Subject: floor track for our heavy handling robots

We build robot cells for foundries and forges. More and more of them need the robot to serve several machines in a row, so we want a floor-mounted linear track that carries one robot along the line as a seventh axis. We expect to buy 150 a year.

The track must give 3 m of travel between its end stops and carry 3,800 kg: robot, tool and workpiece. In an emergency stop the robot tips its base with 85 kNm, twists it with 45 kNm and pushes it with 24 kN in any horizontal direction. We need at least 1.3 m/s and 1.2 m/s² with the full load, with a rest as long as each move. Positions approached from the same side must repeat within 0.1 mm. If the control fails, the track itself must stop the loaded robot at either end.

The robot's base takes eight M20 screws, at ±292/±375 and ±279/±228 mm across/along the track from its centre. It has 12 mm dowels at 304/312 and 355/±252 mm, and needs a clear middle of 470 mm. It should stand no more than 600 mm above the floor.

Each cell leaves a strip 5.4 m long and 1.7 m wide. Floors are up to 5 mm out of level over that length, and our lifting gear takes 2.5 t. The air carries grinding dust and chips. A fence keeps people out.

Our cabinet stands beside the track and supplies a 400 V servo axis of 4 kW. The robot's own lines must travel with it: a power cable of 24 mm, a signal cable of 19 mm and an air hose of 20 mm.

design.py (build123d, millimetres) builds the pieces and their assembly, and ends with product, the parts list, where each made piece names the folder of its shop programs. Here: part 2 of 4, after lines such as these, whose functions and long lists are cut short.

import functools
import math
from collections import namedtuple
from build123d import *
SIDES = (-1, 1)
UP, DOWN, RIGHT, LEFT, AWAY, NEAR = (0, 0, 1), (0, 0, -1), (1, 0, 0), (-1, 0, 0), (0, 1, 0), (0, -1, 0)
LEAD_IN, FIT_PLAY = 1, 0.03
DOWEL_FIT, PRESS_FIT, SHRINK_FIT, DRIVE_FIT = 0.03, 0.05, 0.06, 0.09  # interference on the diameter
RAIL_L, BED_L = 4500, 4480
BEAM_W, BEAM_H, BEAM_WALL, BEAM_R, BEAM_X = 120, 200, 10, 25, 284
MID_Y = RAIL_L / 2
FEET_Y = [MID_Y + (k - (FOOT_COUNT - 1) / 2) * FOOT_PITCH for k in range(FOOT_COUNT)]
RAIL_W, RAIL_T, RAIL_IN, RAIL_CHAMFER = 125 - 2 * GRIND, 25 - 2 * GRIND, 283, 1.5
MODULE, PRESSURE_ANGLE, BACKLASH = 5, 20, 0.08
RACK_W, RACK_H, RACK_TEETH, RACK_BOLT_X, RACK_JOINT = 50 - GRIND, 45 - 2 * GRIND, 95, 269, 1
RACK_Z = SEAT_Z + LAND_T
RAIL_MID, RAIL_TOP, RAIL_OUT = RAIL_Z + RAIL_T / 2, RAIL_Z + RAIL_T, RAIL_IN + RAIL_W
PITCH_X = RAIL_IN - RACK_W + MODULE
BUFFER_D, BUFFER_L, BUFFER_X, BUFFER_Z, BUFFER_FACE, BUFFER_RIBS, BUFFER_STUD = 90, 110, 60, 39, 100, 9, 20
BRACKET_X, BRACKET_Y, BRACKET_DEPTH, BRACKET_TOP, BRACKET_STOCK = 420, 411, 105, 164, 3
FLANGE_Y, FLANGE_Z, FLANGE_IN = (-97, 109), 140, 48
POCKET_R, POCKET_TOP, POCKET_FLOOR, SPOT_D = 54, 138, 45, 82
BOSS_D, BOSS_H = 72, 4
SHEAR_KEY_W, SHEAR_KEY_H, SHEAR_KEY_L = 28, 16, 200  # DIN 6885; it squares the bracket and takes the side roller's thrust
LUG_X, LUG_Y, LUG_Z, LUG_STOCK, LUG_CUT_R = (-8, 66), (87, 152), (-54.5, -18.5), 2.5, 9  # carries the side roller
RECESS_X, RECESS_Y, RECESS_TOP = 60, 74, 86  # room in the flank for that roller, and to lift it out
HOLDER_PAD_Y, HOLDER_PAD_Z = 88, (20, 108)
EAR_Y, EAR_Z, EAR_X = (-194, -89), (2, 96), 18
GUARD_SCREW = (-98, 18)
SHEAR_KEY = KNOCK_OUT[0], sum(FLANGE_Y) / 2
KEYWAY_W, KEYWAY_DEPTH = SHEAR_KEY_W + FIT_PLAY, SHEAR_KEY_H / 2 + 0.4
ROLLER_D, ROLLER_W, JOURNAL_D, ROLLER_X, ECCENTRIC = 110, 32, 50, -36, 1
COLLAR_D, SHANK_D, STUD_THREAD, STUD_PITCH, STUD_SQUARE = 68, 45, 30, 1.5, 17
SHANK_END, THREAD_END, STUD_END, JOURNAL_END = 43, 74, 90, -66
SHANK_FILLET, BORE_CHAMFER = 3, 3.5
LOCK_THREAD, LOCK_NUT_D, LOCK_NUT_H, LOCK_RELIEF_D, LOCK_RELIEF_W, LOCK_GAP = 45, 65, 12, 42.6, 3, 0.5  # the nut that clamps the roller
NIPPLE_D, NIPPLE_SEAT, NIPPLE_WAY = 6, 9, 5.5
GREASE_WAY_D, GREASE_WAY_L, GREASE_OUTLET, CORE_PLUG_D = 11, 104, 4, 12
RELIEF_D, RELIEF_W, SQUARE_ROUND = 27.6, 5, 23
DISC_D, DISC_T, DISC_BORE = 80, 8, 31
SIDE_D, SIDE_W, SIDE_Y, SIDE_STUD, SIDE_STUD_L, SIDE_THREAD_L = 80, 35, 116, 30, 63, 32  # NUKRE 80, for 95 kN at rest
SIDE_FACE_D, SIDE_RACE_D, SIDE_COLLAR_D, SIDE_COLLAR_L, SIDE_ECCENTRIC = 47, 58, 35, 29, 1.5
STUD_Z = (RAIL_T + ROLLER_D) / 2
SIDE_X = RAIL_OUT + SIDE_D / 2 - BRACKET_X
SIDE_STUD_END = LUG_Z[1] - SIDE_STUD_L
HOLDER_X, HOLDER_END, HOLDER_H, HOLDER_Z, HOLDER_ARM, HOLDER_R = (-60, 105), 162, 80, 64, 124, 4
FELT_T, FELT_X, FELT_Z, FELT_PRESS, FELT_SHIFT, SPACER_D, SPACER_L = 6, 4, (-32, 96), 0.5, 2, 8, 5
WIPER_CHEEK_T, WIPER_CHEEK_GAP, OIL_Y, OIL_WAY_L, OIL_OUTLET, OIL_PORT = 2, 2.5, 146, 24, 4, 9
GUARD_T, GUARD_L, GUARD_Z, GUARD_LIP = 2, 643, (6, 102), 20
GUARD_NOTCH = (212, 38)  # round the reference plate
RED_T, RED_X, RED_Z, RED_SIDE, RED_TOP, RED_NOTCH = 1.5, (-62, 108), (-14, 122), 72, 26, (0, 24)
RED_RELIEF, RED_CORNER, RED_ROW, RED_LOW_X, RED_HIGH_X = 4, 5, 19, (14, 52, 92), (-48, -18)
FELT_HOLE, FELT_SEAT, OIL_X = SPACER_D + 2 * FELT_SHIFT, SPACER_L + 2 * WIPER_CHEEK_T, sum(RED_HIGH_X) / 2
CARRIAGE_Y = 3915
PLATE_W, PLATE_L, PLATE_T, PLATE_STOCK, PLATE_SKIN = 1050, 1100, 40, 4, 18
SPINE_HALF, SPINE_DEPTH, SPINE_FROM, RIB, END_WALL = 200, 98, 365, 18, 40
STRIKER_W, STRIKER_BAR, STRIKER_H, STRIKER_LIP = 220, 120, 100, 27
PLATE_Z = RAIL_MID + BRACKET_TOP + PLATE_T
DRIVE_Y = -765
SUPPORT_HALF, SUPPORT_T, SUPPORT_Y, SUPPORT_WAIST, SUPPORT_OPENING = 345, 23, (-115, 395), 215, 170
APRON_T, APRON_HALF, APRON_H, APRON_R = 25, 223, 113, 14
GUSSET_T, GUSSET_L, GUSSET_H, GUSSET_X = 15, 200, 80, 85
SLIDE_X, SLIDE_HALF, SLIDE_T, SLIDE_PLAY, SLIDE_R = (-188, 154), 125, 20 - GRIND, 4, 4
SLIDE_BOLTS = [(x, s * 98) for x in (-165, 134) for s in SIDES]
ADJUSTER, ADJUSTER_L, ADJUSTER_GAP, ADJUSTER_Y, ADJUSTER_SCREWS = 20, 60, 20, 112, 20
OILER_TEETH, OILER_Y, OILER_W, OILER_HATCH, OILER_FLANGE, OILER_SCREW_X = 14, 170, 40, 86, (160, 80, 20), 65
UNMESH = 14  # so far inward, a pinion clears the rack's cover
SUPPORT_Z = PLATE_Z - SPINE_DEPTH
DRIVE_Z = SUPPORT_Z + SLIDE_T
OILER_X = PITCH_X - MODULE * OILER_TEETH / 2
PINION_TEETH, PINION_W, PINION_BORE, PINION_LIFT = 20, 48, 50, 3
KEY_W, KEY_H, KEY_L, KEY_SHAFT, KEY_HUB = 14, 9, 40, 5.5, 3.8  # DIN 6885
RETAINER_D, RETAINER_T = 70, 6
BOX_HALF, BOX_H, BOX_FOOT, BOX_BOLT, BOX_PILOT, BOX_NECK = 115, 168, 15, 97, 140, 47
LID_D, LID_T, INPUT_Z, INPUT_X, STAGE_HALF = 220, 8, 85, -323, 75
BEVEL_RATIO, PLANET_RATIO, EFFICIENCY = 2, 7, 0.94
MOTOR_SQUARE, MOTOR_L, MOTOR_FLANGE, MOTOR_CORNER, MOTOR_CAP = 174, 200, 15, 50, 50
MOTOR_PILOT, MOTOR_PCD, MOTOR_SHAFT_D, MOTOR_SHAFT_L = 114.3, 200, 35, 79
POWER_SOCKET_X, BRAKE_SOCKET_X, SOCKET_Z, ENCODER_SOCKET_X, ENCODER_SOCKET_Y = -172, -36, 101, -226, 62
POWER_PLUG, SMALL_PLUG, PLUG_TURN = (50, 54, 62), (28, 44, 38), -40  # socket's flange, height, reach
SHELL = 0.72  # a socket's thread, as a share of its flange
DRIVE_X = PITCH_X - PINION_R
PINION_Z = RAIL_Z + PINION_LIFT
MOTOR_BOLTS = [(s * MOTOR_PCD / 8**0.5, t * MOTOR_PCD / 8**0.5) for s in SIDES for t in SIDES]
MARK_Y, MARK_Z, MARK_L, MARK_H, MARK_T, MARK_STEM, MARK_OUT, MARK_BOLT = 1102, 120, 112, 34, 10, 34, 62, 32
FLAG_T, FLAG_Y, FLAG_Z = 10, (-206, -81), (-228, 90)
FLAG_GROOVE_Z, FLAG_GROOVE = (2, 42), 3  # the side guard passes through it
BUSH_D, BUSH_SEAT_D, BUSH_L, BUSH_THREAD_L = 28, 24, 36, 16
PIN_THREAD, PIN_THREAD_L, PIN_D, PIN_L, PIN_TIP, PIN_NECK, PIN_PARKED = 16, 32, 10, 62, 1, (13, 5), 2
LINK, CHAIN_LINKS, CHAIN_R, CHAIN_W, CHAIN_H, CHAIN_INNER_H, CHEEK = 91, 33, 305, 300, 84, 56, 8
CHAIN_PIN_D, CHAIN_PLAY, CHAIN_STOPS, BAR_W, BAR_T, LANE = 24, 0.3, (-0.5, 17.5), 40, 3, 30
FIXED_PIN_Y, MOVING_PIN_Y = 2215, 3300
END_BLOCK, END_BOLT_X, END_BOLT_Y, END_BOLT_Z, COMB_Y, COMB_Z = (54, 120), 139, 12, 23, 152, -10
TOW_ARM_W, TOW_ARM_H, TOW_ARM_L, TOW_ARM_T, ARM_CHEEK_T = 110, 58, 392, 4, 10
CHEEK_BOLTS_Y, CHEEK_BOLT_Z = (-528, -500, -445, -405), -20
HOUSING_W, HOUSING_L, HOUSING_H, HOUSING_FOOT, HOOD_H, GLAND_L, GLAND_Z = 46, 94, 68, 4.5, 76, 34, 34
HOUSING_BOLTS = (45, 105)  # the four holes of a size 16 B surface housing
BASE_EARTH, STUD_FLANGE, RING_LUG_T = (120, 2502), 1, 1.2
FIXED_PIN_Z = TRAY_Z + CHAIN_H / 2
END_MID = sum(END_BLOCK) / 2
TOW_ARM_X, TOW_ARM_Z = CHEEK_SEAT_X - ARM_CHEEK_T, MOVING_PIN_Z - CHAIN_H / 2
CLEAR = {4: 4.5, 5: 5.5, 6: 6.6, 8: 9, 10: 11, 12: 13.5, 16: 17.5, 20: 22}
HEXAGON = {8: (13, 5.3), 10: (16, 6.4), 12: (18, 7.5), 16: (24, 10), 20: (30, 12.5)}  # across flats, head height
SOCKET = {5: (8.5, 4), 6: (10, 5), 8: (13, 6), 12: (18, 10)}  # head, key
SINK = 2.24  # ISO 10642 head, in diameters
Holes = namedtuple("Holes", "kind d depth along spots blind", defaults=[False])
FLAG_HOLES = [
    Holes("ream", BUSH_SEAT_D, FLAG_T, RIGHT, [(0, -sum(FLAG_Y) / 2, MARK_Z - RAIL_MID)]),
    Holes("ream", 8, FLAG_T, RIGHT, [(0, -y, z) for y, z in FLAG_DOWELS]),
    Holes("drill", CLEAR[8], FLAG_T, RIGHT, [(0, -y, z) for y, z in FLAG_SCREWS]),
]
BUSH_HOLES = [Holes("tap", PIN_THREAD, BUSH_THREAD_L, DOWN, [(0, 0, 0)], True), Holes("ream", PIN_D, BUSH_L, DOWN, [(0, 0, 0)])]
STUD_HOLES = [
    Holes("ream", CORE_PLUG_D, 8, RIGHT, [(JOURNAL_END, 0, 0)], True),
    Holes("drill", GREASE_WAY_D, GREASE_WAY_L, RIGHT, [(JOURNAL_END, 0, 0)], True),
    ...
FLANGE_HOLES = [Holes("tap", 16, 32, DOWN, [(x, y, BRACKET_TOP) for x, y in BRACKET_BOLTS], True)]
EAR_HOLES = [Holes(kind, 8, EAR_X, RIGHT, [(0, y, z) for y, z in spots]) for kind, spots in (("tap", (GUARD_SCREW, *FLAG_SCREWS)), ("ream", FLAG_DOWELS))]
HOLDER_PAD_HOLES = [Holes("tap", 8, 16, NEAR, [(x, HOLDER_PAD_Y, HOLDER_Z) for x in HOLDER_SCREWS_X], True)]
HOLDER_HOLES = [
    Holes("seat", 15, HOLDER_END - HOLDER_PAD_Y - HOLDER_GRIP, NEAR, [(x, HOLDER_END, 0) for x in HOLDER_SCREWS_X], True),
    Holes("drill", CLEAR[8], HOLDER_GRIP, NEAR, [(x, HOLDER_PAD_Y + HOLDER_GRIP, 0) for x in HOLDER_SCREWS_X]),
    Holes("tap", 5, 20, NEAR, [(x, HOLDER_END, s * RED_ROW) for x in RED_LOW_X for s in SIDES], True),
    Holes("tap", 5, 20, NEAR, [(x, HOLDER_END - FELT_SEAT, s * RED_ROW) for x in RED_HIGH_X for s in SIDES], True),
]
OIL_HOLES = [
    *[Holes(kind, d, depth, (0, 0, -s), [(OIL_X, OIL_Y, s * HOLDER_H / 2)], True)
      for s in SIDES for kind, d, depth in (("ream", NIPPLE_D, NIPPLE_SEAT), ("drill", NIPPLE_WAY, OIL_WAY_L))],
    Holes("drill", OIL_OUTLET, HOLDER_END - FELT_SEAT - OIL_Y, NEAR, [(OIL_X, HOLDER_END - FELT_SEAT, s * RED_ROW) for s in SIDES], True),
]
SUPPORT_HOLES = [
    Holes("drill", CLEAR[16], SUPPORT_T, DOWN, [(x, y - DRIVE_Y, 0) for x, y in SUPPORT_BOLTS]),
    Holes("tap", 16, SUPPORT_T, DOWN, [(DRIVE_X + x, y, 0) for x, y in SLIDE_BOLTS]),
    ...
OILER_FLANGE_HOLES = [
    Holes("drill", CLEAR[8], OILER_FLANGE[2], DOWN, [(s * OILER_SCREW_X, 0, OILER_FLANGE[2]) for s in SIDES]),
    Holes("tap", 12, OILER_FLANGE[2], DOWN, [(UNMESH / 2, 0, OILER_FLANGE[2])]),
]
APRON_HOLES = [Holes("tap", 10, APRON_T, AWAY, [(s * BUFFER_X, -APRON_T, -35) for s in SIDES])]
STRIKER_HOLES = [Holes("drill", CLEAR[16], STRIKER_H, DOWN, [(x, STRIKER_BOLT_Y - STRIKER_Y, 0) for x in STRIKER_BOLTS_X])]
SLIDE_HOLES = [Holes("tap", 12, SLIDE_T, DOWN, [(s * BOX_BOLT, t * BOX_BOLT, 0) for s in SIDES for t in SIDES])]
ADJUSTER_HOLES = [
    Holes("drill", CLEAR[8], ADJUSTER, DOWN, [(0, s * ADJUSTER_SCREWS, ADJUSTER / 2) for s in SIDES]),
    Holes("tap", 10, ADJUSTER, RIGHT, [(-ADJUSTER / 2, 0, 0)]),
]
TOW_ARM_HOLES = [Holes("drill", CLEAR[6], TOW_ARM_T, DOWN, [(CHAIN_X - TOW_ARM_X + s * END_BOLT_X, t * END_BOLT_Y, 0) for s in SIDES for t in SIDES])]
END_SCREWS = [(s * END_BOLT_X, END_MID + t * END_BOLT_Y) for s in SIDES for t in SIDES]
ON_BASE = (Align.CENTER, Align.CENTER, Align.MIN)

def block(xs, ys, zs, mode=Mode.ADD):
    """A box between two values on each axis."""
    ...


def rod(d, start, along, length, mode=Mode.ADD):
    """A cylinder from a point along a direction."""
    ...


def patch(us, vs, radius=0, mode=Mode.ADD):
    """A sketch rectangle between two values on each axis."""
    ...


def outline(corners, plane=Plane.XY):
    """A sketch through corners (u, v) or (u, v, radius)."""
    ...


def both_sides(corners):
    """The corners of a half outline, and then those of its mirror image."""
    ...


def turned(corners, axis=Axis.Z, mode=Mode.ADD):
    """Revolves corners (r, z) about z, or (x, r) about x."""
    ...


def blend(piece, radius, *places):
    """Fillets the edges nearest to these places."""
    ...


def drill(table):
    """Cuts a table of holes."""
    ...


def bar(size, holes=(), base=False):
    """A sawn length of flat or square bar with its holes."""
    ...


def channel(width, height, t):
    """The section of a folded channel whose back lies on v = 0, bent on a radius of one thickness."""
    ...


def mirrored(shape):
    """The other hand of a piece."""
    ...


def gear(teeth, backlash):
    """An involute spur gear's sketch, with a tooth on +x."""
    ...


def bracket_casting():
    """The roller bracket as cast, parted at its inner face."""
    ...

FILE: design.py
@functools.cache
def make_right_hand_roller_bracket():
    depth = (-FLANGE_IN, BRACKET_DEPTH)
    with BuildPart() as piece:
        add(bracket_casting())
        split(bisect_by=Plane.XY.offset(BRACKET_TOP), keep=Keep.BOTTOM)
        for s in SIDES:
            rod(SPOT_D, (-BOSS_H, 0, s * STUD_Z), LEFT, BRACKET_STOCK, Mode.SUBTRACT)
            rod(SPOT_D, (POCKET_FLOOR, 0, s * STUD_Z), RIGHT, 2 * BRACKET_STOCK, Mode.SUBTRACT)
            rod(SHANK_D, (-BOSS_H, 0, s * STUD_Z), RIGHT, BRACKET_DEPTH, Mode.SUBTRACT)
            with Locations(Plane((-BOSS_H, 0, s * STUD_Z), z_dir=RIGHT)):
                Cone(SHANK_D / 2 + BORE_CHAMFER, SHANK_D / 2, BORE_CHAMFER, align=ON_BASE, mode=Mode.SUBTRACT)
        with BuildSketch(Plane.YZ):
            for z, way in zip(LUG_Z, SIDES):
                with Locations((LUG_Y[1], z + way * LUG_CUT_R)):
                    SlotCenterToCenter(2 * (LUG_Y[1] - LUG_Y[0]), 2 * LUG_CUT_R)
        extrude(amount=LUG_X[1] + BRACKET_STOCK, both=True, mode=Mode.SUBTRACT)
        with BuildSketch(Plane.XZ.offset(-RECESS_Y)):
            patch((-RECESS_X, RECESS_X), (LUG_Z[1], RECESS_TOP), LUG_CUT_R)
        extrude(amount=-SIDE_D, mode=Mode.SUBTRACT)
        rod(SIDE_COLLAR_D, (SIDE_X, SIDE_Y + SIDE_ECCENTRIC, LUG_Z[1]), DOWN, SIDE_STUD_L, Mode.SUBTRACT)
        # the keyway is open at both ends, so that the bracket slides out along the rail
        with Locations((*SHEAR_KEY, BRACKET_TOP)):
            Box(KEYWAY_W, 2 * SHEAR_KEY_L, 2 * KEYWAY_DEPTH, mode=Mode.SUBTRACT)
        block(depth, (HOLDER_PAD_Y, FLANGE_Y[1]), HOLDER_PAD_Z, Mode.SUBTRACT)
        block((EAR_X, BRACKET_DEPTH), EAR_Y, EAR_Z, Mode.SUBTRACT)
        drill(FLANGE_HOLES + EAR_HOLES + HOLDER_PAD_HOLES)
    return piece.part


def make_left_hand_roller_bracket():
    return mirrored(make_right_hand_roller_bracket())


def stud_shank_corners():
    """(x, r) from the collar to the square end."""
    shank, thread, relief, end = (SHANK_D - FIT_PLAY) / 2, STUD_THREAD / 2, RELIEF_D / 2, SQUARE_ROUND / 2
    return [(ROLLER_X + ROLLER_W / 2, COLLAR_D / 2), (-BOSS_H, COLLAR_D / 2), (-BOSS_H, shank, SHANK_FILLET), (SHANK_END - 1, shank), (SHANK_END, shank - 1),
            (SHANK_END, relief), (SHANK_END + RELIEF_W, relief), (SHANK_END + RELIEF_W, thread), (THREAD_END - 1.5, thread),
            (THREAD_END, thread - 1.5), (THREAD_END, end), (STUD_END - 1, end), (STUD_END, end - 1)]


def stud_journal_corners():
    """(x, r) from the free end to the collar. The journal ends inside the roller, so that the lock nut clamps its inner ring and side discs."""
    r, thread, relief, step = (JOURNAL_D - FIT_PLAY) / 2, LOCK_THREAD / 2, LOCK_RELIEF_D / 2, ROLLER_X - ROLLER_W / 2 + LOCK_GAP
    return [(JOURNAL_END, thread - 1), (JOURNAL_END + 1, thread), (step - LOCK_RELIEF_W, thread), (step - LOCK_RELIEF_W, relief),
            (step, relief), (step, r - LEAD_IN), (step + LEAD_IN, r), (ROLLER_X + ROLLER_W / 2, r)]


def make_eccentric_stud():
    """Turning the square end moves the roller onto the rail; the nut then clamps the stud in its bracket. Grease goes in at that end, and out under the roller."""
    with BuildPart() as piece:
        for corners, offset in ((stud_shank_corners(), 0), (stud_journal_corners(), ECCENTRIC)):
            turned([(corners[0][0], 0), *corners, (corners[-1][0], 0)], Axis((0, offset, 0), RIGHT))
        with BuildSketch(Plane.YZ.offset(THREAD_END)):
            Circle(STUD_THREAD / 2)
            Rectangle(STUD_SQUARE, STUD_SQUARE, mode=Mode.SUBTRACT)
        extrude(amount=STUD_END - THREAD_END, mode=Mode.SUBTRACT)
        drill(STUD_HOLES)
        with Locations(Plane((JOURNAL_END + GREASE_WAY_L, 0, 0), z_dir=RIGHT)):
            Cone(GREASE_WAY_D / 2, 0, 0.3 * GREASE_WAY_D, align=ON_BASE, mode=Mode.SUBTRACT)
    return piece.part


def ring(bore, outside, thickness):
    with BuildPart() as piece:
        with BuildSketch():
            Circle(outside / 2)
            Circle(bore / 2, mode=Mode.SUBTRACT)
        extrude(amount=thickness)
    return piece.part


def make_stud_disc():
    return ring(DISC_BORE, DISC_D, DISC_T)


def holder_corners():
    """The plan of the wiper holder, before the felt's step is cut."""
    return [(FELT_X, HOLDER_PAD_Y), (HOLDER_X[1], HOLDER_PAD_Y), (HOLDER_X[1], HOLDER_END), (HOLDER_X[0], HOLDER_END),
            (HOLDER_X[0], HOLDER_ARM), (FELT_X, HOLDER_ARM, HOLDER_R)]


def make_wiper_holder():
    """It has both rows of cover threads and two oil ways to the felt, and is turned over for the other hand."""
    with BuildPart() as piece:
        extrude(outline(holder_corners()), HOLDER_H / 2, both=True)
        block((HOLDER_X[0], FELT_X), (HOLDER_END - FELT_SEAT, HOLDER_END), (-HOLDER_H, HOLDER_H), Mode.SUBTRACT)
        drill(HOLDER_HOLES + OIL_HOLES)
    return piece.part


def wiper_corners(gap, back):
    """A C round the rail's three running faces, that far off them."""
    edge, face, (low, high) = RAIL_OUT - BRACKET_X + gap, RAIL_T / 2 + gap, FELT_Z
    return [(HOLDER_X[0], face), (edge, face), (edge, -face), (HOLDER_X[0], -face), (HOLDER_X[0], low), (back, low), (back, high), (HOLDER_X[0], high)]


def felt_corners():
    """The felt is pushed onto the rail, within its wide holes, and its two cheeks then squeeze it down to the spacers."""
    return wiper_corners(-FELT_PRESS, FELT_X - FELT_SHIFT)


def make_wiper_cheek():
    with BuildPart() as piece:
        extrude(outline(wiper_corners(WIPER_CHEEK_GAP, FELT_X - 0.5), Plane.XZ), WIPER_CHEEK_T / 2, both=True)
        drill([Holes("drill", CLEAR[5], WIPER_CHEEK_T, NEAR, [(x, WIPER_CHEEK_T / 2, HOLDER_Z + RED_ROW) for x in (*RED_HIGH_X, OIL_X)])])
    return piece.part


def make_felt_wiper():
    with BuildPart() as piece:
        extrude(outline(felt_corners(), Plane.XZ), FELT_T / 2, both=True)
        drill([Holes("drill", FELT_HOLE, FELT_T, NEAR, [(x, FELT_T / 2, HOLDER_Z + RED_ROW) for x in RED_HIGH_X])])
    return piece.part


def corner_cover_screws():
    return [*[(x, HOLDER_Z - RED_ROW) for x in RED_LOW_X], *[(x, HOLDER_Z + RED_ROW) for x in RED_HIGH_X]]


def corner_cover_roof():
    """The free edge of the cover's top flap, as (x, distance from the outer face)."""
    end = RED_X[1] - RED_RELIEF
    return [(end, RED_SIDE), (end - 16, RED_SIDE, 20), (end - 46, RED_TOP, 20), (RED_X[0], RED_TOP)]


def make_right_hand_corner_cover():
    """The inside of its end wall lies on y = 0."""
    t, (x0, x1), (z0, z1) = RED_T, RED_X, RED_Z
    xr, zr, (xn, zn) = x1 - RED_RELIEF, z1 - RED_RELIEF, RED_NOTCH
    side = [(xr, 0), (x1 - t, 0, t), (x1 - t, t - RED_SIDE), (x1, t - RED_SIDE), (x1, t, 2 * t), (xr, t)]
    eave = [(0, zr), (0, z1 - t, t), (-RED_RELIEF, z1 - t), (-RED_RELIEF, z1), (t, z1, 2 * t), (t, zr)]
    roof = [(x0, -RED_RELIEF), (xr, -RED_RELIEF), *[(x, t - reach, *r) for x, reach, *r in corner_cover_roof()]]
    with BuildPart() as piece:
        extrude(outline([(x0, zn), (xn, zn, 3), (xn, z0), (xr, z0), (xr, zr), (x0, zr)], Plane.XZ), -t)
        extrude(outline(side, Plane.XY.offset(z0)), zr - z0)
        extrude(outline(eave, Plane.YZ.offset(x0)), xr - x0)
        extrude(outline(roof, Plane.XY.offset(z1)), -t)
        blend(piece, RED_CORNER, *[(x1 - t / 2, t - RED_SIDE, z) for z in (z0, zr)])
        drill([Holes("drill", CLEAR[5], t, AWAY, [(x, 0, z) for x, z in corner_cover_screws()])])
        rod(OIL_PORT, (OIL_X, OIL_Y - HOLDER_END, z1), DOWN, t, Mode.SUBTRACT)
    return piece.part


def make_left_hand_corner_cover():
    return mirrored(make_right_hand_corner_cover())


def guard_screws():
    return [(s * (BRACKET_Y + GUARD_SCREW[0]), GUARD_SCREW[1]) for s in SIDES]


def guard_notch():
    """Its span in y and in z."""
    return (-BRACKET_Y, GUARD_NOTCH[0] - BRACKET_Y), (GUARD_NOTCH[1], BRACKET_TOP)


def make_side_guard():
    t, (z0, z1) = GUARD_T, GUARD_Z
    section = [(0, z0), (t, z0), (t, z1, 2 * t), (t - GUARD_LIP, z1), (t - GUARD_LIP, z1 - t), (0, z1 - t, t)]
    with BuildPart() as piece:
        extrude(outline(section, Plane.XZ), GUARD_L / 2, both=True)
        block((-GUARD_LIP, t), *guard_notch(), Mode.SUBTRACT)
        drill([Holes("drill", CLEAR[8], t, RIGHT, [(0, y, z) for y, z in guard_screws()])])
    return piece.part


def reference_plate_corners():
    """(y, z) about the near right roller bracket."""
    (y1, y0), (z0, z1) = (-y for y in FLAG_Y), FLAG_Z
    return [(y0, z0), (y1, z0), (y1, -14, 20), (y1 - 20, 10, 14), (y1 + 4, 46, 20), (y1 + 4, z1), (y0 + 9, z1), (y0 + 9, 50, 10),
            (y0 + 32, 34, 10), (y0 + 32, 4, 10), (y0, -16, 20)]


def make_reference_plate():
    """It is dowelled straight onto the roller bracket."""
    with BuildPart() as piece:
        extrude(outline(reference_plate_corners(), Plane.YZ), FLAG_T)
        block((0, FLAG_GROOVE), (0, BRACKET_Y), FLAG_GROOVE_Z, Mode.SUBTRACT)
        drill(FLAG_HOLES)
    return piece.part


def bush_corners():
    """(r, z) from the plate's outer face inward."""
    r = (BUSH_SEAT_D + PRESS_FIT) / 2
    return [(r - 0.5, 0), (r, -0.5), (r, -FLAG_T), (BUSH_D / 2, -FLAG_T), (BUSH_D / 2, -BUSH_L)]


def make_reference_bush():
    """Its thread feeds the reference pin, and its reamed bore guides it close to the vee."""
    with BuildPart() as piece:
        turned([(0, 0), *bush_corners(), (0, -BUSH_L)])
        drill(BUSH_HOLES)
    return piece.part


def pin_corners():
    """(r, z) from the point to the head."""
    r, thread, (neck_d, neck_l) = (PIN_D - FIT_PLAY) / 2, PIN_THREAD / 2, PIN_NECK
    return [(PIN_TIP / 2, -PIN_L), (r, r - PIN_TIP / 2 - PIN_L), (r, -PIN_THREAD_L), (thread - 1.5, -PIN_THREAD_L), (thread, 1.5 - PIN_THREAD_L),
            (thread, -neck_l), (neck_d / 2, -neck_l), (neck_d / 2, 0)]


def make_reference_pin():
    """Screwed in, its point seats on both flanks of the vee at the axis's zero; in use it is backed off and locked."""
    flats, height = HEXAGON[PIN_THREAD]
    with BuildPart() as piece:
        turned([(0, -PIN_L), *pin_corners(), (0, 0)])
        add(hexagon(flats, 0, height))
    return piece.part


def support_corners():
    return both_sides([(SUPPORT_HALF, SUPPORT_Y[0]), (SUPPORT_HALF, SUPPORT_WAIST - 60, 30), (SPINE_HALF + 5, SUPPORT_WAIST + 60, 30), (SPINE_HALF + 5, SUPPORT_Y[1], 20)])


def make_drive_support():
    """It has an opening for the drive on either side of the track, and a hatch for the felt pinion."""
    with BuildPart() as piece:
        extrude(outline(support_corners()), -SUPPORT_T)
        for s in SIDES:
            rod(SUPPORT_OPENING, (s * DRIVE_X, 0, 0), DOWN, SUPPORT_T, Mode.SUBTRACT)
        with BuildSketch(), Locations((OILER_X - UNMESH / 2, OILER_Y)):
            SlotCenterToCenter(UNMESH, OILER_HATCH)
        extrude(amount=-SUPPORT_T, mode=Mode.SUBTRACT)
        drill(SUPPORT_HOLES)
    return piece.part


def make_oiler_flange():
    """The felt pinion hangs from it, and lifts out with it between the gearbox and the carriage plate."""
    return bar(OILER_FLANGE, OILER_FLANGE_HOLES, base=True)


def apron_corners():
    return both_sides([(APRON_HALF, -APRON_H, APRON_R), (APRON_HALF, -SUPPORT_T, APRON_R), (SUPPORT_HALF, -SUPPORT_T), (SUPPORT_HALF, 0)])


def make_apron():
    """The face that meets the near buffers."""
    with BuildPart() as piece:
        extrude(outline(apron_corners(), Plane.XZ), APRON_T)
        drill(APRON_HOLES)
    return piece.part


def gusset_corners():
    """Its cut corner clears the weld between apron and support."""
    return [(GUSSET_T, 0), (GUSSET_L, 0), (GUSSET_L, -GUSSET_T), (GUSSET_T, -GUSSET_H), (0, -GUSSET_H), (0, -GUSSET_T)]


def make_gusset():
    with BuildPart() as piece:
        extrude(outline(gusset_corners(), Plane.YZ), GUSSET_T / 2, both=True)
    return piece.part


def make_rear_striker():
    """It meets the far buffers 56 mm before the side rollers would leave the rails. Its lip passes the blow to the plate's end, and its heel the moment to the ribs."""
    across = (-STRIKER_W / 2, STRIKER_W / 2)
    with BuildPart() as piece:
        block(across, (STRIKER_LIP - STRIKER_BAR, STRIKER_LIP), (-STRIKER_H, STRIKER_BAR - STRIKER_H))
        block(across, (-STRIKER_BAR, 0), (0, STRIKER_BAR), Mode.SUBTRACT)
        drill(STRIKER_HOLES)
    return piece.part


def make_gearbox_plate():
    """The gearbox sits in its pilot bore, and the slots let it slide toward the rack."""
    with BuildPart() as piece:
        with BuildSketch():
            patch(SLIDE_X, (-SLIDE_HALF, SLIDE_HALF), SLIDE_R)
            Circle(BOX_PILOT / 2, mode=Mode.SUBTRACT)
            with Locations(*SLIDE_BOLTS):
                SlotCenterToCenter(SLIDE_PLAY, CLEAR[16], mode=Mode.SUBTRACT)
        extrude(amount=-SLIDE_T)
        chamfer(piece.edges().group_by(Axis.Z)[-1].filter_by(GeomType.CIRCLE).sort_by(SortBy.RADIUS)[-1], LEAD_IN)
        drill(SLIDE_HOLES)
    return piece.part


def make_adjuster_block():
    return bar((ADJUSTER, ADJUSTER_L, ADJUSTER), ADJUSTER_HOLES)


def make_pinion():
    """The shrink fit carries the reversing torque without play; the key is there for a crash."""
    with BuildPart() as piece:
        extrude(gear(PINION_TEETH, BACKLASH), PINION_W)
        r = (PINION_BORE - SHRINK_FIT) / 2
        turned([(0, 0), (r, 0), (r, PINION_W - LEAD_IN), (r + LEAD_IN, PINION_W), (0, PINION_W)], mode=Mode.SUBTRACT)
        block((0, PINION_BORE / 2 + KEY_HUB), (-KEY_W / 2, KEY_W / 2), (0, PINION_W), Mode.SUBTRACT)
    return piece.part


def make_pinion_retainer():
    return ring(CLEAR[12], RETAINER_D, RETAINER_T)


def make_tow_arm():
    section = [(u, -v, *r) for u, v, *r in channel(TOW_ARM_W, TOW_ARM_H, TOW_ARM_T)]
    with BuildPart() as piece:
        extrude(outline(section, Plane.YZ), -TOW_ARM_L)
        drill(TOW_ARM_HOLES)
    return piece.part


def arm_cheek_corners():
    """(y, z) about the middle of the robot face."""
    middle, top, half = MOVING_PIN_Y + END_MID - CARRIAGE_Y, TOW_ARM_Z - PLATE_Z + 6, TOW_ARM_W / 2 + 8
    first, last = CHEEK_BOLTS_Y[0] - 18, CHEEK_BOLTS_Y[-1] + 18
    return [(first, 2 - PLATE_T, 5), (last, 2 - PLATE_T, 5), (last, 5, 10), (middle + half, top, 5), (middle - half, top, 5),
            (middle - half, top - TOW_ARM_H - 14, 10), (first, 0, 10)]


def make_arm_cheek():
    with BuildPart() as piece:
        extrude(outline(arm_cheek_corners(), Plane.YZ), ARM_CHEEK_T)
        drill([Holes("drill", CLEAR[10], ARM_CHEEK_T, RIGHT, [(0, y, CHEEK_BOLT_Z) for y in CHEEK_BOLTS_Y])])
    return piece.part


# ---------------------------------------------------------------- standard parts


def hexagon(flats, z0, z1):
    """A bolt's head or a nut, with its corners turned off."""
    r, corner = flats / 2, flats / 3**0.5
    with BuildPart() as head:
        with BuildSketch(Plane.XY.offset(z0)):
            RegularPolygon(corner, 6)
        extrude(amount=z1 - z0)
        turned([(0, z0), (corner + 1, z0), (corner + 1, z1 - 0.6 * (corner + 1.5 - r)), (r - 0.5, z1), (0, z1)], mode=Mode.INTERSECT)
    return head.part


def shank(d, length):
    turned([(0, 0), (0, -length), (d / 2 - 0.6, -length), (d / 2, 0.6 - length), (d / 2, 0)])


@functools.cache
def hex_bolt(d, length, washer_d=0, washer_t=0):
    """ISO 4017; with a washer, an ISO 10644 assembly that keeps it captive."""
    flats, height = HEXAGON[d]
    with BuildPart() as piece:
        shank(d, length)
        if washer_d:
            rod(washer_d, (0, 0, 0), UP, washer_t)
        add(hexagon(flats, washer_t, washer_t + height))
    return piece.part


@functools.cache
def nut(d, flats, height):
    with BuildPart() as piece:
        add(hexagon(flats, 0, height))
        rod(d, (0, 0, 0), UP, height, Mode.SUBTRACT)
    return piece.part


def make_flange_nut():
    """DIN 6923 M6. The teeth under its flange are left out"""
    with BuildPart() as piece:
        add(nut(6, 10, 6))
        turned([(3, 0), (7.1, 0), (7.1, 1.1), (4.9, 2), (3, 2)])
    return piece.part


def socket_screw(d, length, head, key):
    """A screw whose head, given by its corners, has a hexagon socket."""
    top = max(corner[1] for corner in head)
    with BuildPart() as piece:
        shank(d, length)
        turned(head)
        with BuildSketch(Plane.XY.offset(top)):
            RegularPolygon(key / 2, 6, major_radius=False)
        extrude(amount=-0.6 * key, mode=Mode.SUBTRACT)
    return piece.part


@functools.cache
def cap_screw(d, length):
    """ISO 4762"""
    head, key = SOCKET[d]
    return socket_screw(d, length, [(0, 0), (head / 2, 0), (head / 2, 0.9 * d), (head / 2 - 0.1 * d, d), (0, d)], key)


def make_cover_screw():
    return socket_screw(5, 20, [(0, 0), (4.75, 0), (4.75, 0.4), (3.9, 1.8), (2.2, 2.75), (0, 2.75)], 3)


def make_tray_screw():
    return socket_screw(4, 10, [(0, -2 * SINK), (2 * SINK, 0), (0, 0)], 2.5)


@functools.cache
def dowel(d, length):
    with BuildPart() as piece:
        rod(d, (0, 0, 0), UP, length)
        chamfer(piece.edges().filter_by(GeomType.CIRCLE), 1)
    return piece.part


def make_robot_dowel():
    """ISO 8735, with a thread to pull it by."""
    with BuildPart() as piece:
        add(dowel(12, 45))
        rod(6, (0, 0, 45), DOWN, 12, Mode.SUBTRACT)
    return piece.part


def make_roller_lock_nut():
    with BuildPart() as piece:
        with BuildSketch():
            Circle(LOCK_NUT_D / 2)
            Circle(LOCK_THREAD / 2, mode=Mode.SUBTRACT)
            with PolarLocations(LOCK_NUT_D / 2, 4):
                Rectangle(5, 6, mode=Mode.SUBTRACT)
        extrude(amount=LOCK_NUT_H)
    return piece.part


def make_nipple():
    """A drive-in funnel nipple. Its ball, its spring and the ribs on its shank are left out"""
    r = (NIPPLE_D + DRIVE_FIT) / 2
    return revolved([(1, -6), (r - 0.5, -6), (r, -5.5), (r, 0), (r + 1, 0), (r + 1, 1.5), (r, 1.5), (1, 0)])


def make_core_plug():
    r = (CORE_PLUG_D + DRIVE_FIT) / 2
    return revolved([(0, -5), (r, -5, 1), (r, 0), (r - 1, 0), (r - 1, -4), (0, -4)])


def key_sketch(x):
    with BuildSketch(Plane.YZ.offset(x)) as sketch:
        SlotOverall(KEY_L, KEY_W, rotation=90)
    return sketch.sketch


def make_pinion_key():
    with BuildPart() as piece:
        extrude(key_sketch(0), KEY_H)
    return piece.part


def make_bracket_key():
    with BuildPart() as piece:
        with BuildSketch():
            SlotOverall(SHEAR_KEY_L, SHEAR_KEY_W, rotation=90)
        extrude(amount=SHEAR_KEY_H / 2, both=True)
    return piece.part


def revolved(corners, axis=Axis.Z):
    with BuildPart() as piece:
        turned(corners, axis)
    return piece.part


def make_earth_stud():
    return revolved([(0, 0), (3.75, 0), (3.75, STUD_FLANGE), (3, STUD_FLANGE), (3, 15.4), (2.4, 16), (0, 16)])


def make_roller_inner_ring():
    """With its two rows of rollers, its side discs, and the groove and hole that let grease in between the rows."""
    r, w = JOURNAL_D / 2, ROLLER_W / 2
    with BuildPart() as piece:
        turned(both_sides([(2, r + 1), (2, r), (w, r), (w, 34), (w - 4, 34), (w - 4, 38), (0.5, 38), (0.5, 31)]), Axis.X)
        rod(3, (0, 0, 0), AWAY, 32, Mode.SUBTRACT)
    return piece.part


def make_roller_tyre():
    r, w = ROLLER_D / 2, ROLLER_W / 2 - 1
    return revolved(both_sides([(w - 2.9, 38.05), (w - 2.9, 34.2), (w, 34.2), (w, r, 1.5)]), Axis.X)


def make_side_roller_stud():
    """A key in the socket at its lower end turns the eccentric collar, and the roller moves onto the rail."""
    r, w, low, face = SIDE_STUD / 2, SIDE_W / 2, SIDE_STUD_END, LUG_Z[1]
    rib, race = SIDE_FACE_D / 2, SIDE_RACE_D / 2
    with BuildPart() as piece:
        turned([(0, low), (r - 1, low), (r, low + 1), (r, face), (rib, face), (rib, 3 - w), (race, 3 - w), (race, w - 3), (rib, w - 3), (rib, -face), (0, -face)])
        rod(SIDE_COLLAR_D - FIT_PLAY, (0, SIDE_ECCENTRIC, face), DOWN, SIDE_COLLAR_L)
        with BuildSketch(Plane.XY.offset(low)):
            RegularPolygon(7, 6, major_radius=False)
        extrude(amount=8, mode=Mode.SUBTRACT)
    return piece.part


def make_side_roller_tyre():
    r, w, rib, race = SIDE_D / 2, SIDE_W / 2, SIDE_FACE_D / 2 + 0.2, SIDE_RACE_D / 2 + 0.05
    return revolved([(rib, -w), (r, -w, 1.5), (r, w, 1.5), (rib, w), (rib, w - 2.9), (race, w - 2.9), (race, 2.9 - w), (rib, 2.9 - w)])


def make_buffer():
    r, rib = BUFFER_D / 2, BUFFER_L / (BUFFER_RIBS + 1)
    with BuildPart() as piece:
        turned([(0, 0), (r, 0), (r, BUFFER_L, 2), (6, BUFFER_L), (6, 12), (0, 12)])
        with Locations(*[(0, 0, rib * (k + 1)) for k in range(BUFFER_RIBS)]):
            Torus(r + 1.5, 4, mode=Mode.SUBTRACT)
        shank(12, BUFFER_STUD)
    return piece.part


# ---------------------------------------------------------------- gearbox, about its output axis and mounting face

INPUT_AXIS = Axis((0, 0, INPUT_Z), RIGHT)
BEARINGS = {"30208": (40, 80, 19.75), "30210": (50, 90, 21.75), "30212": (60, 110, 23.75), "6010": (50, 80, 16), "6206": (30, 62, 16), "6208": (40, 80, 18)}
LOWER_BEARING_Z, UPPER_BEARING_Z, OUTPUT_SEAL_Z, CHAMBER_R = -34, 160, -46, 98
BEVEL_BEARINGS_X, RING_GEAR_X, INPUT_BEARING_X, INPUT_SEAL_X = (-180, -100), (-230, -202), -251, -261
BEVEL_OUT, BEVEL_IN, SUN_R, MESH_GAP, LIP_PRESS = 84, 58, 10, 0.3, 2.6
CLAMP_SCREW = (INPUT_X + 22, 10, 26)
PLUGS = [((-BOX_HALF - 12, -62, INPUT_Z), NEAR), ((CLAMP_SCREW[0], STAGE_HALF - 13, INPUT_Z + CLAMP_SCREW[2]), AWAY)]  # oil, and the way to the clamp screw
MOTOR_BEARINGS_X, BRAKE_X, BRAKE_DISC_X, STACK_X = (-18, -196), (-58, -22), (-52, -46), (-160, -78)
RING_GEAR_R = SUN_R * (PLANET_RATIO - 1)
SHAFT_END = PINION_Z + 1 - DRIVE_Z
KEY_Z = PINION_Z + PINION_W / 2

def make_gearbox_housing():
    h, x, (far, near) = BOX_HALF, INPUT_X, BEVEL_BEARINGS_X
    with BuildPart() as piece:
        with BuildSketch():
            RectangleRounded(2 * h, 2 * h, 4)
        extrude(amount=BOX_H)
        with BuildSketch(Plane.XY.offset(BOX_FOOT)):
            with GridLocations(2 * h, 2 * h, 2, 2):
                RectangleRounded(76, 76, 16)
        extrude(amount=BOX_H - 2 * BOX_FOOT, mode=Mode.SUBTRACT)
        turned([(0, 0), (0, -BOX_NECK), (BOX_PILOT / 2 - 2, -BOX_NECK), ((BOX_PILOT - FIT_PLAY) / 2, 2 - BOX_NECK), ((BOX_PILOT - FIT_PLAY) / 2, 0)])
        # input neck, planetary stage and motor flange
        rod(136, (-h, 0, INPUT_Z), LEFT, 26)
        for start, length, size, radius in ((x, -x - h - 24, 2 * STAGE_HALF, 6), (x, MOTOR_FLANGE, MOTOR_SQUARE, 8)):
            with BuildSketch(Plane((start, 0, INPUT_Z), x_dir=AWAY, z_dir=RIGHT)) as section:
                Rectangle(size, size)
                chamfer(section.vertices(), radius)
            extrude(amount=length)
        # bearing seats and oil chambers
        turned([(0, -BOX_NECK), (40, -BOX_NECK), (40, LOWER_BEARING_Z - 3), (50, LOWER_BEARING_Z - 3), (50, LOWER_BEARING_Z), (55, LOWER_BEARING_Z),
                (55, 12), (CHAMBER_R, 12), (CHAMBER_R, BOX_H), (0, BOX_H)], mode=Mode.SUBTRACT)
        turned([(x, 0), (x, MOTOR_PILOT / 2), (x + 6, MOTOR_PILOT / 2), (x + 6, 52), (INPUT_SEAL_X - 1, 52), (INPUT_SEAL_X - 1, 36), (INPUT_BEARING_X, 36),
                (INPUT_BEARING_X, 40), (-234, 40), (-234, 68), (far - 4, 68), (far - 4, 40), (far + 20, 40), (far + 20, 36), (near - 20, 36),
                (near - 20, 40), (-BEVEL_OUT, 40), (-BEVEL_OUT, 0)], INPUT_AXIS, Mode.SUBTRACT)
        corners = [(s * BOX_BOLT, t * BOX_BOLT, BOX_H) for s in SIDES for t in SIDES]
        drill([Holes("drill", CLEAR[12], BOX_H, DOWN, corners), Holes("tap", 12, 22, RIGHT, [(x, y, INPUT_Z + z) for y, z in MOTOR_BOLTS])])
        # spare mounting holes, and the seams of the blanking caps
        for s in SIDES:
            drill([Holes("drill", 12, 14, (0, -s, 0), [(u * 60, s * h, INPUT_Z + v * 62) for u in SIDES for v in SIDES])])
        with Locations(Plane((-28, -h, INPUT_Z), z_dir=NEAR), Plane((h, 0, INPUT_Z - 15), z_dir=RIGHT)):
            Torus(32, 1.5, mode=Mode.SUBTRACT)
        for spot, out in PLUGS:
            rod(20, spot, out, 14, Mode.SUBTRACT)
        rod(14, PLUGS[1][0], NEAR, 30, Mode.SUBTRACT)
    return piece.part


def make_gearbox_lid():
    """With the heads of its eight screws."""
    top, seat = BOX_H + LID_T, UPPER_BEARING_Z
    with BuildPart() as piece:
        turned([(0, top), (LID_D / 2, top, 1), (LID_D / 2, BOX_H), (CHAMBER_R, BOX_H), (CHAMBER_R, BOX_H - 8), (55, BOX_H - 8), (55, seat - 22),
                (45, seat - 22), (45, seat), (40, seat), (40, seat + 4), (0, seat + 4)])
        with BuildSketch(Plane.XY.offset(top)):
            with PolarLocations(LID_D / 2 - 9, 8, 22.5):
                Circle(6.5)
                Circle(5, mode=Mode.SUBTRACT)
                RegularPolygon(2.5, 6, major_radius=False)
        extrude(amount=-5, mode=Mode.SUBTRACT)
    return piece.part


def make_screw_plug():
    with BuildPart() as piece:
        with BuildSketch():
            Circle(10)
        extrude(amount=14)
        with BuildSketch(Plane.XY.offset(14)):
            RegularPolygon(4, 6, major_radius=False)
        extrude(amount=-6, mode=Mode.SUBTRACT)
    return piece.part


def make_output_shaft():
    r, shoulder, top = PINION_BORE / 2, SHAFT_END + PINION_W - 1, UPPER_BEARING_Z
    with BuildPart() as piece:
        turned([(0, SHAFT_END), (r - 1, SHAFT_END), (r, SHAFT_END + 1), (r, shoulder), (30, shoulder), (30, -10), (36, -10), (36, 22), (31, 22),
                (31, top - 22), (25, top - 22), (25, top), (0, top)])
        extrude(Pos(Z=KEY_Z - DRIVE_Z) * key_sketch(PINION_BORE / 2 - KEY_SHAFT), KEY_H, mode=Mode.SUBTRACT)
        drill([Holes("tap", 12, 28, UP, [(0, 0, SHAFT_END)], True)])
    return piece.part


def make_bevel_wheel():
    """Drawn to its pitch cone"""
    heel, toe = INPUT_Z - BEVEL_OUT / BEVEL_RATIO, INPUT_Z - BEVEL_IN / BEVEL_RATIO
    return revolved([(31, 22), (72, 22), (BEVEL_OUT, heel), (BEVEL_IN, toe), (BEVEL_IN - 4, toe - 8), (31, toe - 8)])


def make_bevel_pinion():
    """Its shaft ends in the planet carrier, with the three planets at their pitch circles"""
    heel, toe, (far, near) = BEVEL_OUT / BEVEL_RATIO - MESH_GAP, BEVEL_IN / BEVEL_RATIO - MESH_GAP, BEVEL_BEARINGS_X
    with BuildPart() as piece:
        turned([(-BEVEL_IN, 0), (-BEVEL_IN, toe), (-BEVEL_OUT, heel), (-BEVEL_OUT - 6, 26), (near, 26), (near, 20), (far, 20), (far, 26),
                (far - 6, 26), (far - 6, 54), (RING_GEAR_X[1], 54), (RING_GEAR_X[1], 0)], Axis.X)
        with BuildSketch(Plane.YZ.offset(RING_GEAR_X[0])):
            with PolarLocations((RING_GEAR_R + SUN_R) / 2, 3, 90):
                Circle((RING_GEAR_R - SUN_R) / 2 - MESH_GAP)
        extrude(amount=RING_GEAR_X[1] - RING_GEAR_X[0])
    return piece.part


def make_input_coupling():
    """The clamp hub for the motor's shaft, with the sun gear at its other end."""
    mouth, floor, r = INPUT_X + 8, INPUT_X + MOTOR_SHAFT_L + 2, (MOTOR_SHAFT_D - FIT_PLAY) / 2
    with BuildPart() as piece:
        turned([(mouth, r + 1), (mouth, 34), (mouth + 28, 34), (mouth + 28, 25), (-235, 25), (-235, 28), (-232, 28), (-232, SUN_R),
                (RING_GEAR_X[1] - 1, SUN_R), (RING_GEAR_X[1] - 1, 0), (floor, 0), (floor, r), (mouth + 1, r)], Axis.X)
        block((mouth, mouth + 36), (-1, 1), (0, 34), Mode.SUBTRACT)
        drill([Holes("seat", 14, 30, AWAY, [CLAMP_SCREW]), Holes("drill", CLEAR[8], CLAMP_SCREW[1], NEAR, [CLAMP_SCREW]), Holes("tap", 8, 40, NEAR, [CLAMP_SCREW])])
    return piece.part


@functools.cache
def taper_cone(size):
    """Inner ring and rollers; the wide end is at the top."""
    d, outside, w = BEARINGS[size]
    deep = (outside - d) / 2
    return revolved([(d / 2, 2), (d / 2 + 0.5 * deep, 2), (d / 2 + 0.8 * deep, w - 4), (d / 2 + 0.4 * deep, w), (d / 2, w)])


@functools.cache
def taper_cup(size):
    d, outside, w = BEARINGS[size]
    deep, r = (outside - d) / 2, d / 2 + 0.1
    return revolved([(r + 0.5 * deep, 0), (outside / 2, 0), (outside / 2, w - 4), (r + 0.8 * deep, w - 4), (r + 0.5 * deep, 2)])


@functools.cache
def ball_inner(size):
    """Inner ring and balls."""
    d, outside, w = BEARINGS[size]
    with BuildPart() as piece:
        add(ring(d, d + 0.3 * (outside - d), w))
        with Locations((0, 0, w / 2)), PolarLocations((d + outside) / 4, 10):
            Sphere(0.14 * (outside - d))
    return piece.part


@functools.cache
def ball_outer(size):
    d, outside, w = BEARINGS[size]
    with BuildPart() as piece:
        add(ring(outside - 0.3 * (outside - d), outside, w))
        with Locations((0, 0, w / 2)):
            Torus((d + outside) / 4, 0.14 * (outside - d) + 0.1, mode=Mode.SUBTRACT)
    return piece.part


def make_oiler_axle():
    """The felt pinion's hollow axle, from the underside of its flange. Its cross hole lets the oil into the felt."""
    top = KEY_Z + OILER_W / 2 - SUPPORT_Z + 0.2
    low = top - OILER_W - 0.4
    with BuildPart() as piece:
        turned([(0, 10), (6, 10), (6, 0), (10, 0), (10, top), (6, top), (6, low), (12, low), (12, low - 3), (0, low - 3)])
        add(hexagon(24, -12, 0))
        rod(4, (0, 0, 10), DOWN, -low, Mode.SUBTRACT)
        rod(3, (0, -10, (low + top) / 2), AWAY, 20, Mode.SUBTRACT)
    return piece.part


def make_felt_pinion():
    with BuildPart() as piece:
        extrude(gear(OILER_TEETH, 0.5), OILER_W / 2, both=True)
        Cylinder(6.1, OILER_W, mode=Mode.SUBTRACT)
    return piece.part


def make_oil_cartridge():
    return revolved([(2, -9), (6, -9), (6, 0), (10, 0), (10, 6), (26, 20), (26, 68, 6), (0, 68), (0, 10), (2, 10)])


# ---------------------------------------------------------------- servo motor, about its shaft and flange face


def octagon(x, size):
    with BuildSketch(Plane.YZ.offset(x)) as sketch:
        Rectangle(size, size)
        chamfer(sketch.vertices(), MOTOR_CORNER)
    return sketch.sketch


def make_motor_housing():
    front, rear = MOTOR_BEARINGS_X
    with BuildPart() as piece:
        with BuildSketch(Plane.YZ) as flange:
            Rectangle(MOTOR_SQUARE, MOTOR_SQUARE)
            chamfer(flange.vertices(), 8)
            with Locations(*MOTOR_BOLTS):
                Circle(CLEAR[12] / 2, mode=Mode.SUBTRACT)
        extrude(amount=-MOTOR_FLANGE)
        rod(MOTOR_PILOT - FIT_PLAY, (0, 0, 0), RIGHT, 5)
        # brake housing, laminations and end shield
        extrude(octagon(0, MOTOR_SQUARE), BRAKE_X[0])
        extrude(octagon(0, MOTOR_SQUARE - 4), -MOTOR_L)
        extrude(octagon(-MOTOR_L, MOTOR_SQUARE), 54)
        for x, size in ((POWER_SOCKET_X, POWER_PLUG[0]), (BRAKE_SOCKET_X, SMALL_PLUG[0])):
            block((x - size / 2, x + size / 2), (-size / 2, size / 2), (0, SOCKET_Z))
            rod(round(SHELL * size), (x, 0, SOCKET_Z), UP, 14)
        turned([(5, 0), (5, 21), (1, 21), (1, 35), (0, 35), (0, 40), (BRAKE_X[1], 40), (BRAKE_X[1], 75), (-178, 75), (-178, 31), (rear, 31),
                (rear, 27), (rear - 1, 27), (rear - 1, 8), (-MOTOR_L, 8), (-MOTOR_L, 0)], Axis.X, Mode.SUBTRACT)
    return piece.part


def make_motor_winding():
    a, b = STACK_X
    return revolved([(a - 15, 54, 5), (a, 54), (a, 51), (b, 51), (b, 54), (b + 15, 54, 5), (b + 15, 71, 5), (b, 71), (b, 75), (a, 75), (a, 71), (a - 15, 71, 5)], Axis.X)


def make_motor_rotor():
    (a, b), r, end = STACK_X, MOTOR_SHAFT_D / 2, -MOTOR_L - 14
    return revolved([(MOTOR_SHAFT_L, 0), (MOTOR_SHAFT_L, r - 1), (MOTOR_SHAFT_L - 1, r), (6, r), (6, 20), (b, 20), (b, 50), (a, 50), (a, 19),
                     (-180, 19), (-180, 15), (MOTOR_BEARINGS_X[1], 15), (MOTOR_BEARINGS_X[1], 6), (end + 2, 6), (end + 2, 24), (end, 24), (end, 0)], Axis.X)


def make_brake_body():
    """Coil, springs, armature and end plate."""
    (a, b), (c, d) = BRAKE_X, BRAKE_DISC_X
    return revolved([(a, 30), (c - 0.2, 30), (c - 0.2, 63), (d + 0.2, 63), (d + 0.2, 30), (b, 30), (b, 74), (a, 74)], Axis.X)


def make_encoder():
    """It reads the code disc on the rotor's end."""
    x = -MOTOR_L
    return revolved([(x, 27), (x, 32), (x - 24, 32), (x - 24, 0), (x - 16, 0), (x - 16, 27)], Axis.X)


def make_encoder_board():
    with BuildPart() as piece:
        rod(62, (0, 0, 0), LEFT, 1.6)
        block((-3.6, 0), (-8, 8), (-8, 8))
        block((-8, 0), (16, 24), (-10, 10))
    return piece.part


def make_encoder_cap():
    x = -MOTOR_L
    with BuildPart() as piece:
        extrude(octagon(x, MOTOR_SQUARE), -10)
        turned([(x, 0), (x, 48), (x - MOTOR_CAP, 44, 8), (x - MOTOR_CAP, 0)], Axis.X)
        block((ENCODER_SOCKET_X - 14, ENCODER_SOCKET_X + 14), (0, ENCODER_SOCKET_Y), (-14, 14))
        rod(round(SHELL * SMALL_PLUG[0]), (ENCODER_SOCKET_X, ENCODER_SOCKET_Y, 0), AWAY, 14)
        rod(80, (x, 0, 0), LEFT, MOTOR_CAP - 5, Mode.SUBTRACT)
    return piece.part


@functools.cache
def elbow_plug(size, height, reach):
    """A circular plug with an angled back shell and a saddle clamp on the cable's jacket, for a socket on a square flange of that size; its cable leaves along +x."""
    d = round(SHELL * size)
    with BuildPart() as piece:
        with BuildLine(Plane.XZ) as way:
            FilletPolyline((0, 0), (0, height), (reach, height), radius=0.7 * d)
        with BuildSketch():
            Circle(d / 2)
        sweep(path=way.line)
        turned([(0, 0), (0.46 * size, 0), (0.46 * size, 22, 2), (0, 22)])
        with BuildSketch(Plane((reach - 14, 0, height), x_dir=NEAR, z_dir=LEFT)):
            RegularPolygon(0.62 * d, 6)
        extrude(amount=9)
        rod(d + 3, (reach, 0, height), LEFT, 10)
        block((reach - 10, reach), (-d / 2 - 9, d / 2 + 9), (height - d / 6, height + d / 6))
        for s in SIDES:
            rod(6, (reach - 5, s * (d / 2 + 5), height), UP, d / 6 + 3)
        rod(d, (0, 0, 0), UP, 14, Mode.SUBTRACT)
    return piece.part


# ---------------------------------------------------------------- connectors


def gland(start, along, cable):
    with BuildSketch(Plane(start, x_dir=UP, z_dir=along)) as flats:
        RegularPolygon(cable / 2 + 8, 6)
    extrude(flats.sketch, GLAND_L / 2)
    rod(cable + 10, start, along, GLAND_L)


@functools.cache
def connector_housing(cable, pins):
    """A surface housing of size 16 B with two locking levers."""
    w, l, (d, rows, count) = HOUSING_W / 2, HOUSING_L / 2, pins
    with BuildPart() as piece:
        with BuildSketch():
            RectangleRounded(HOUSING_W, HOUSING_L, 5)
        extrude(amount=HOUSING_H)
        with BuildSketch():
            RectangleRounded(HOUSING_BOLTS[0] + 12, HOUSING_BOLTS[1] + 12, 4)
            with GridLocations(*HOUSING_BOLTS, 2, 2):
                Circle(CLEAR[5] / 2, mode=Mode.SUBTRACT)
        extrude(amount=HOUSING_FOOT)
        with BuildSketch(Plane.XY.offset(HOUSING_H)):
            RectangleRounded(HOUSING_W - 6, HOUSING_L - 6, 3)
            Rectangle(HOUSING_W - 12, HOUSING_L - 20, mode=Mode.SUBTRACT)
            Rectangle(HOUSING_W - 16, HOUSING_L - 24)
            with GridLocations((HOUSING_W - 20) / rows, (HOUSING_L - 28) / count, rows, count):
                Circle(d / 2)
        extrude(amount=-12, mode=Mode.SUBTRACT)
        for s in SIDES:
            pivot = (0, s * (l - 20), HOUSING_H - 18)
            with BuildSketch(Plane(pivot, x_dir=(s, 0, 0), z_dir=(0, -s, 2))):
                patch((-w - 8, w + 8), (-4, 50), 3)
                patch((-w - 5, w + 5), (4, 40), mode=Mode.SUBTRACT)
            extrude(amount=3, both=True)
        gland((0, -l, GLAND_Z), NEAR, cable)
    return piece.part


def hood(length, cable):
    """A rectangular plug hood that lies on its side; the gland points to +y."""
    with BuildPart() as piece:
        extrude(outline(both_sides([(length / 2, -HOOD_H), (length / 2, -HOOD_H / 2), (length / 2 - 10, 0, 8)])), HOUSING_W)
        block((4 - length / 2, length / 2 - 4), (-HOOD_H, 12 - HOOD_H), (4, HOUSING_W - 4), Mode.SUBTRACT)
        for s in SIDES:
            rod(6, (s * length / 4, 10 - HOOD_H, HOUSING_W), UP, 5)
        gland((0, 0, HOUSING_W / 2), AWAY, cable)
    return piece.part


def make_hose_bulkhead():
    with BuildPart() as piece:
        add(hexagon(27, 0, 10))
        rod(24, (0, 0, 10), UP, 25)
        shank(20, 24)
        Cylinder(4, 80, mode=Mode.SUBTRACT)
    return piece.part


# ---------------------------------------------------------------- energy chain; a link runs from its first pin along +y, and bends toward -z


def link_cheek(x, height):
    with BuildSketch(Plane.YZ.offset(x)) as sketch:
        with Locations((LINK / 2, 0)):
            SlotCenterToCenter(LINK, height)
    return sketch.sketch


def make_chain_outer_link():
    """Two cheeks, two crossbars and the dividers between the lanes. The stops inside the cheeks are left out"""
    half, high, low = CHAIN_W / 2, CHAIN_H / 2, CHAIN_INNER_H / 2
    across = (LINK / 2 - BAR_W / 2, LINK / 2 + BAR_W / 2)
    with BuildPart() as piece:
        for s in SIDES:
            extrude(link_cheek(s * half, CHAIN_H), -s * CHEEK)
            block((1 - half, half - 1), across, (s * (high - BAR_T), s * high))
            block((3 * CHEEK - half, half - 3 * CHEEK), across, (s * low, s * high))
            with BuildSketch(Plane.YZ.offset(s * half)):
                patch((14, LINK - 14), (-22, 22), 2)
                patch((16, LINK - 16), (-20, 20), mode=Mode.SUBTRACT)
            extrude(amount=-s, mode=Mode.SUBTRACT)
        for k in range(-4, 4):
            block(((k + 0.5) * LANE - 1.5, (k + 0.5) * LANE + 1.5), across, (-low, low))
        drill([Holes("drill", CHAIN_PIN_D + CHAIN_PLAY, CHEEK - 2, (s, 0, 0), [(s * (half - CHEEK), y, 0) for y in (0, LINK)]) for s in SIDES])
    return piece.part


def make_chain_inner_link():
    """Two cheeks, whose pins snap into the outer links."""
    face = CHAIN_W / 2 - CHEEK - CHAIN_PLAY
    with BuildPart() as piece:
        for s in SIDES:
            extrude(link_cheek(s * face, CHAIN_H - 8), -s * CHEEK)
            for y in (0, LINK):
                rod(CHAIN_PIN_D, (s * face, y, 0), (s, 0, 0), CHEEK - 2)
    return piece.part


def make_chain_end():
    """The pivoting mounting bracket, with a comb for the cable ties. The steel sleeves in its screw holes are drawn as part of it"""
    half, high, (a, b) = CHAIN_W / 2, CHAIN_H / 2, END_BLOCK
    face = half - CHEEK - CHAIN_PLAY
    with BuildPart() as piece:
        for s in SIDES:
            rod(CHAIN_H - 8, (s * face, 0, 0), (-s, 0, 0), CHEEK)
            block((s * face, s * (face - CHEEK)), (0, a), (-18, 18))
            rod(CHAIN_PIN_D, (s * face, 0, 0), (s, 0, 0), CHEEK - 2)
            block((s * half, s * (half - 20)), END_BLOCK, (-high, high))
            block((s * half, s * (half - 5)), (a + 8, b - 8), (-END_BOLT_Z, END_BOLT_Z - 3), Mode.SUBTRACT)
        block((20 - half, half - 20), (b - 24, b), (COMB_Z - 14, COMB_Z - 2))
        for k in range(-4, 5):
            block((k * LANE - 5, k * LANE + 5), (b - 5, COMB_Y + 20), (COMB_Z - 6, COMB_Z))
            block((k * LANE - 8, k * LANE + 8), (COMB_Y + 14, COMB_Y + 20), (COMB_Z - 6, COMB_Z))
        drill([Holes(kind, d, depth, DOWN, [(x, y, high) for x, y in END_SCREWS]) for kind, d, depth in (("drill", CLEAR[6], CHAIN_H), ("seat", 11, high - END_BOLT_Z))])
    return piece.part


def chain_pins(travel=0):
    """(y, z) of each pin, from the fixed end along the tray, round the bend and back to the carriage."""
    def laid(centre):
        lower, bend = FIXED_PIN_Y - centre, math.pi * CHAIN_R

        def point(run):
            angle = min(max(run - lower, 0), bend) / CHAIN_R
            straight = max(lower - run, run - lower - bend, 0)
            return centre + straight - CHAIN_R * math.sin(angle), FIXED_PIN_Z + CHAIN_R * (1 - math.cos(angle))

        run, pins = 0, [point(0)]
        for _ in range(CHAIN_LINKS):
            for _ in range(6):
                run += LINK - math.dist(point(run), pins[-1])
            pins.append(point(run))
        return pins

    centre = (FIXED_PIN_Y + MOVING_PIN_Y + travel + math.pi * CHAIN_R - CHAIN_LINKS * LINK) / 2
    for _ in range(5):
        centre += (MOVING_PIN_Y + travel - laid(centre)[-1][0]) / 2
    return laid(centre)


def chain_headings(travel=0):
    """Each link's angle from +y."""
    pins = chain_pins(travel)
    return [abs(math.degrees(math.atan2(b[1] - a[1], b[0] - a[0]))) for a, b in zip(pins, pins[1:])]


def chain_bends(travel=0):
    """The angle by which each link is bent against the one before."""
    headings = [180, *chain_headings(travel)]
    return [a - b for a, b in zip(headings, headings[1:])]


# ---------------------------------------------------------------- assembly


def seated(at, out):
    """The place of a screw, nut or ring that bears at a point, with its z along out."""
    return Plane(at, z_dir=out).location


def copies(name, count=1, first=1):
    return [f"{name}-{k}" for k in range(first, first + count)]


if __name__ == "__main__":
    feet = [(s, y, 1 if y <= MID_Y else -1) for y in FEET_Y for s in SIDES]
    ends = [Pos(0, 0, RAIL_TOP), Pos(0, RAIL_L, RAIL_TOP) * Rot(Z=180)]
    rack_at = Pos(PITCH_X, MID_Y, RACK_Z + RACK_H / 2)
    cover_at = Pos(RACK_BOLT_X, MID_Y, RACK_Z + RACK_H)
    mark_at = Pos(BEAM_X + BEAM_W / 2, MARK_Y, MARK_Z)
    plate_at = Pos(0, CARRIAGE_Y, PLATE_Z)
    # far right, near left, near right, far left; each with its hand
    corners = [(Pos(s * BRACKET_X, CARRIAGE_Y + s * hand * BRACKET_Y, RAIL_MID) * Rot(Z=90 - 90 * s), hand) for hand in (1, -1) for s in (1, -1)]
    studs = [at * Pos(Z=s * STUD_Z) * Rot(X=90 - 90 * hand) for at, hand in corners for s in (1, -1)]
    rollers = [at * Pos(ROLLER_X, ECCENTRIC) for at in studs]
    side_rollers = [at * Pos(SIDE_X, hand * SIDE_Y) * Rot(Z=90 - 90 * hand) for at, hand in corners]
    flag_at = corners[2][0] * Pos(EAR_X)
    pin_at = flag_at * seated(FLAG_HOLES[0].spots[0], RIGHT) * Pos(Z=FLAG_T)
    support_at = Pos(0, CARRIAGE_Y + DRIVE_Y, SUPPORT_Z)
    drive_at = support_at * Pos(DRIVE_X, 0, SLIDE_T)
    input_at = drive_at * Pos(Z=INPUT_Z)
    motor_at = input_at * Pos(INPUT_X)
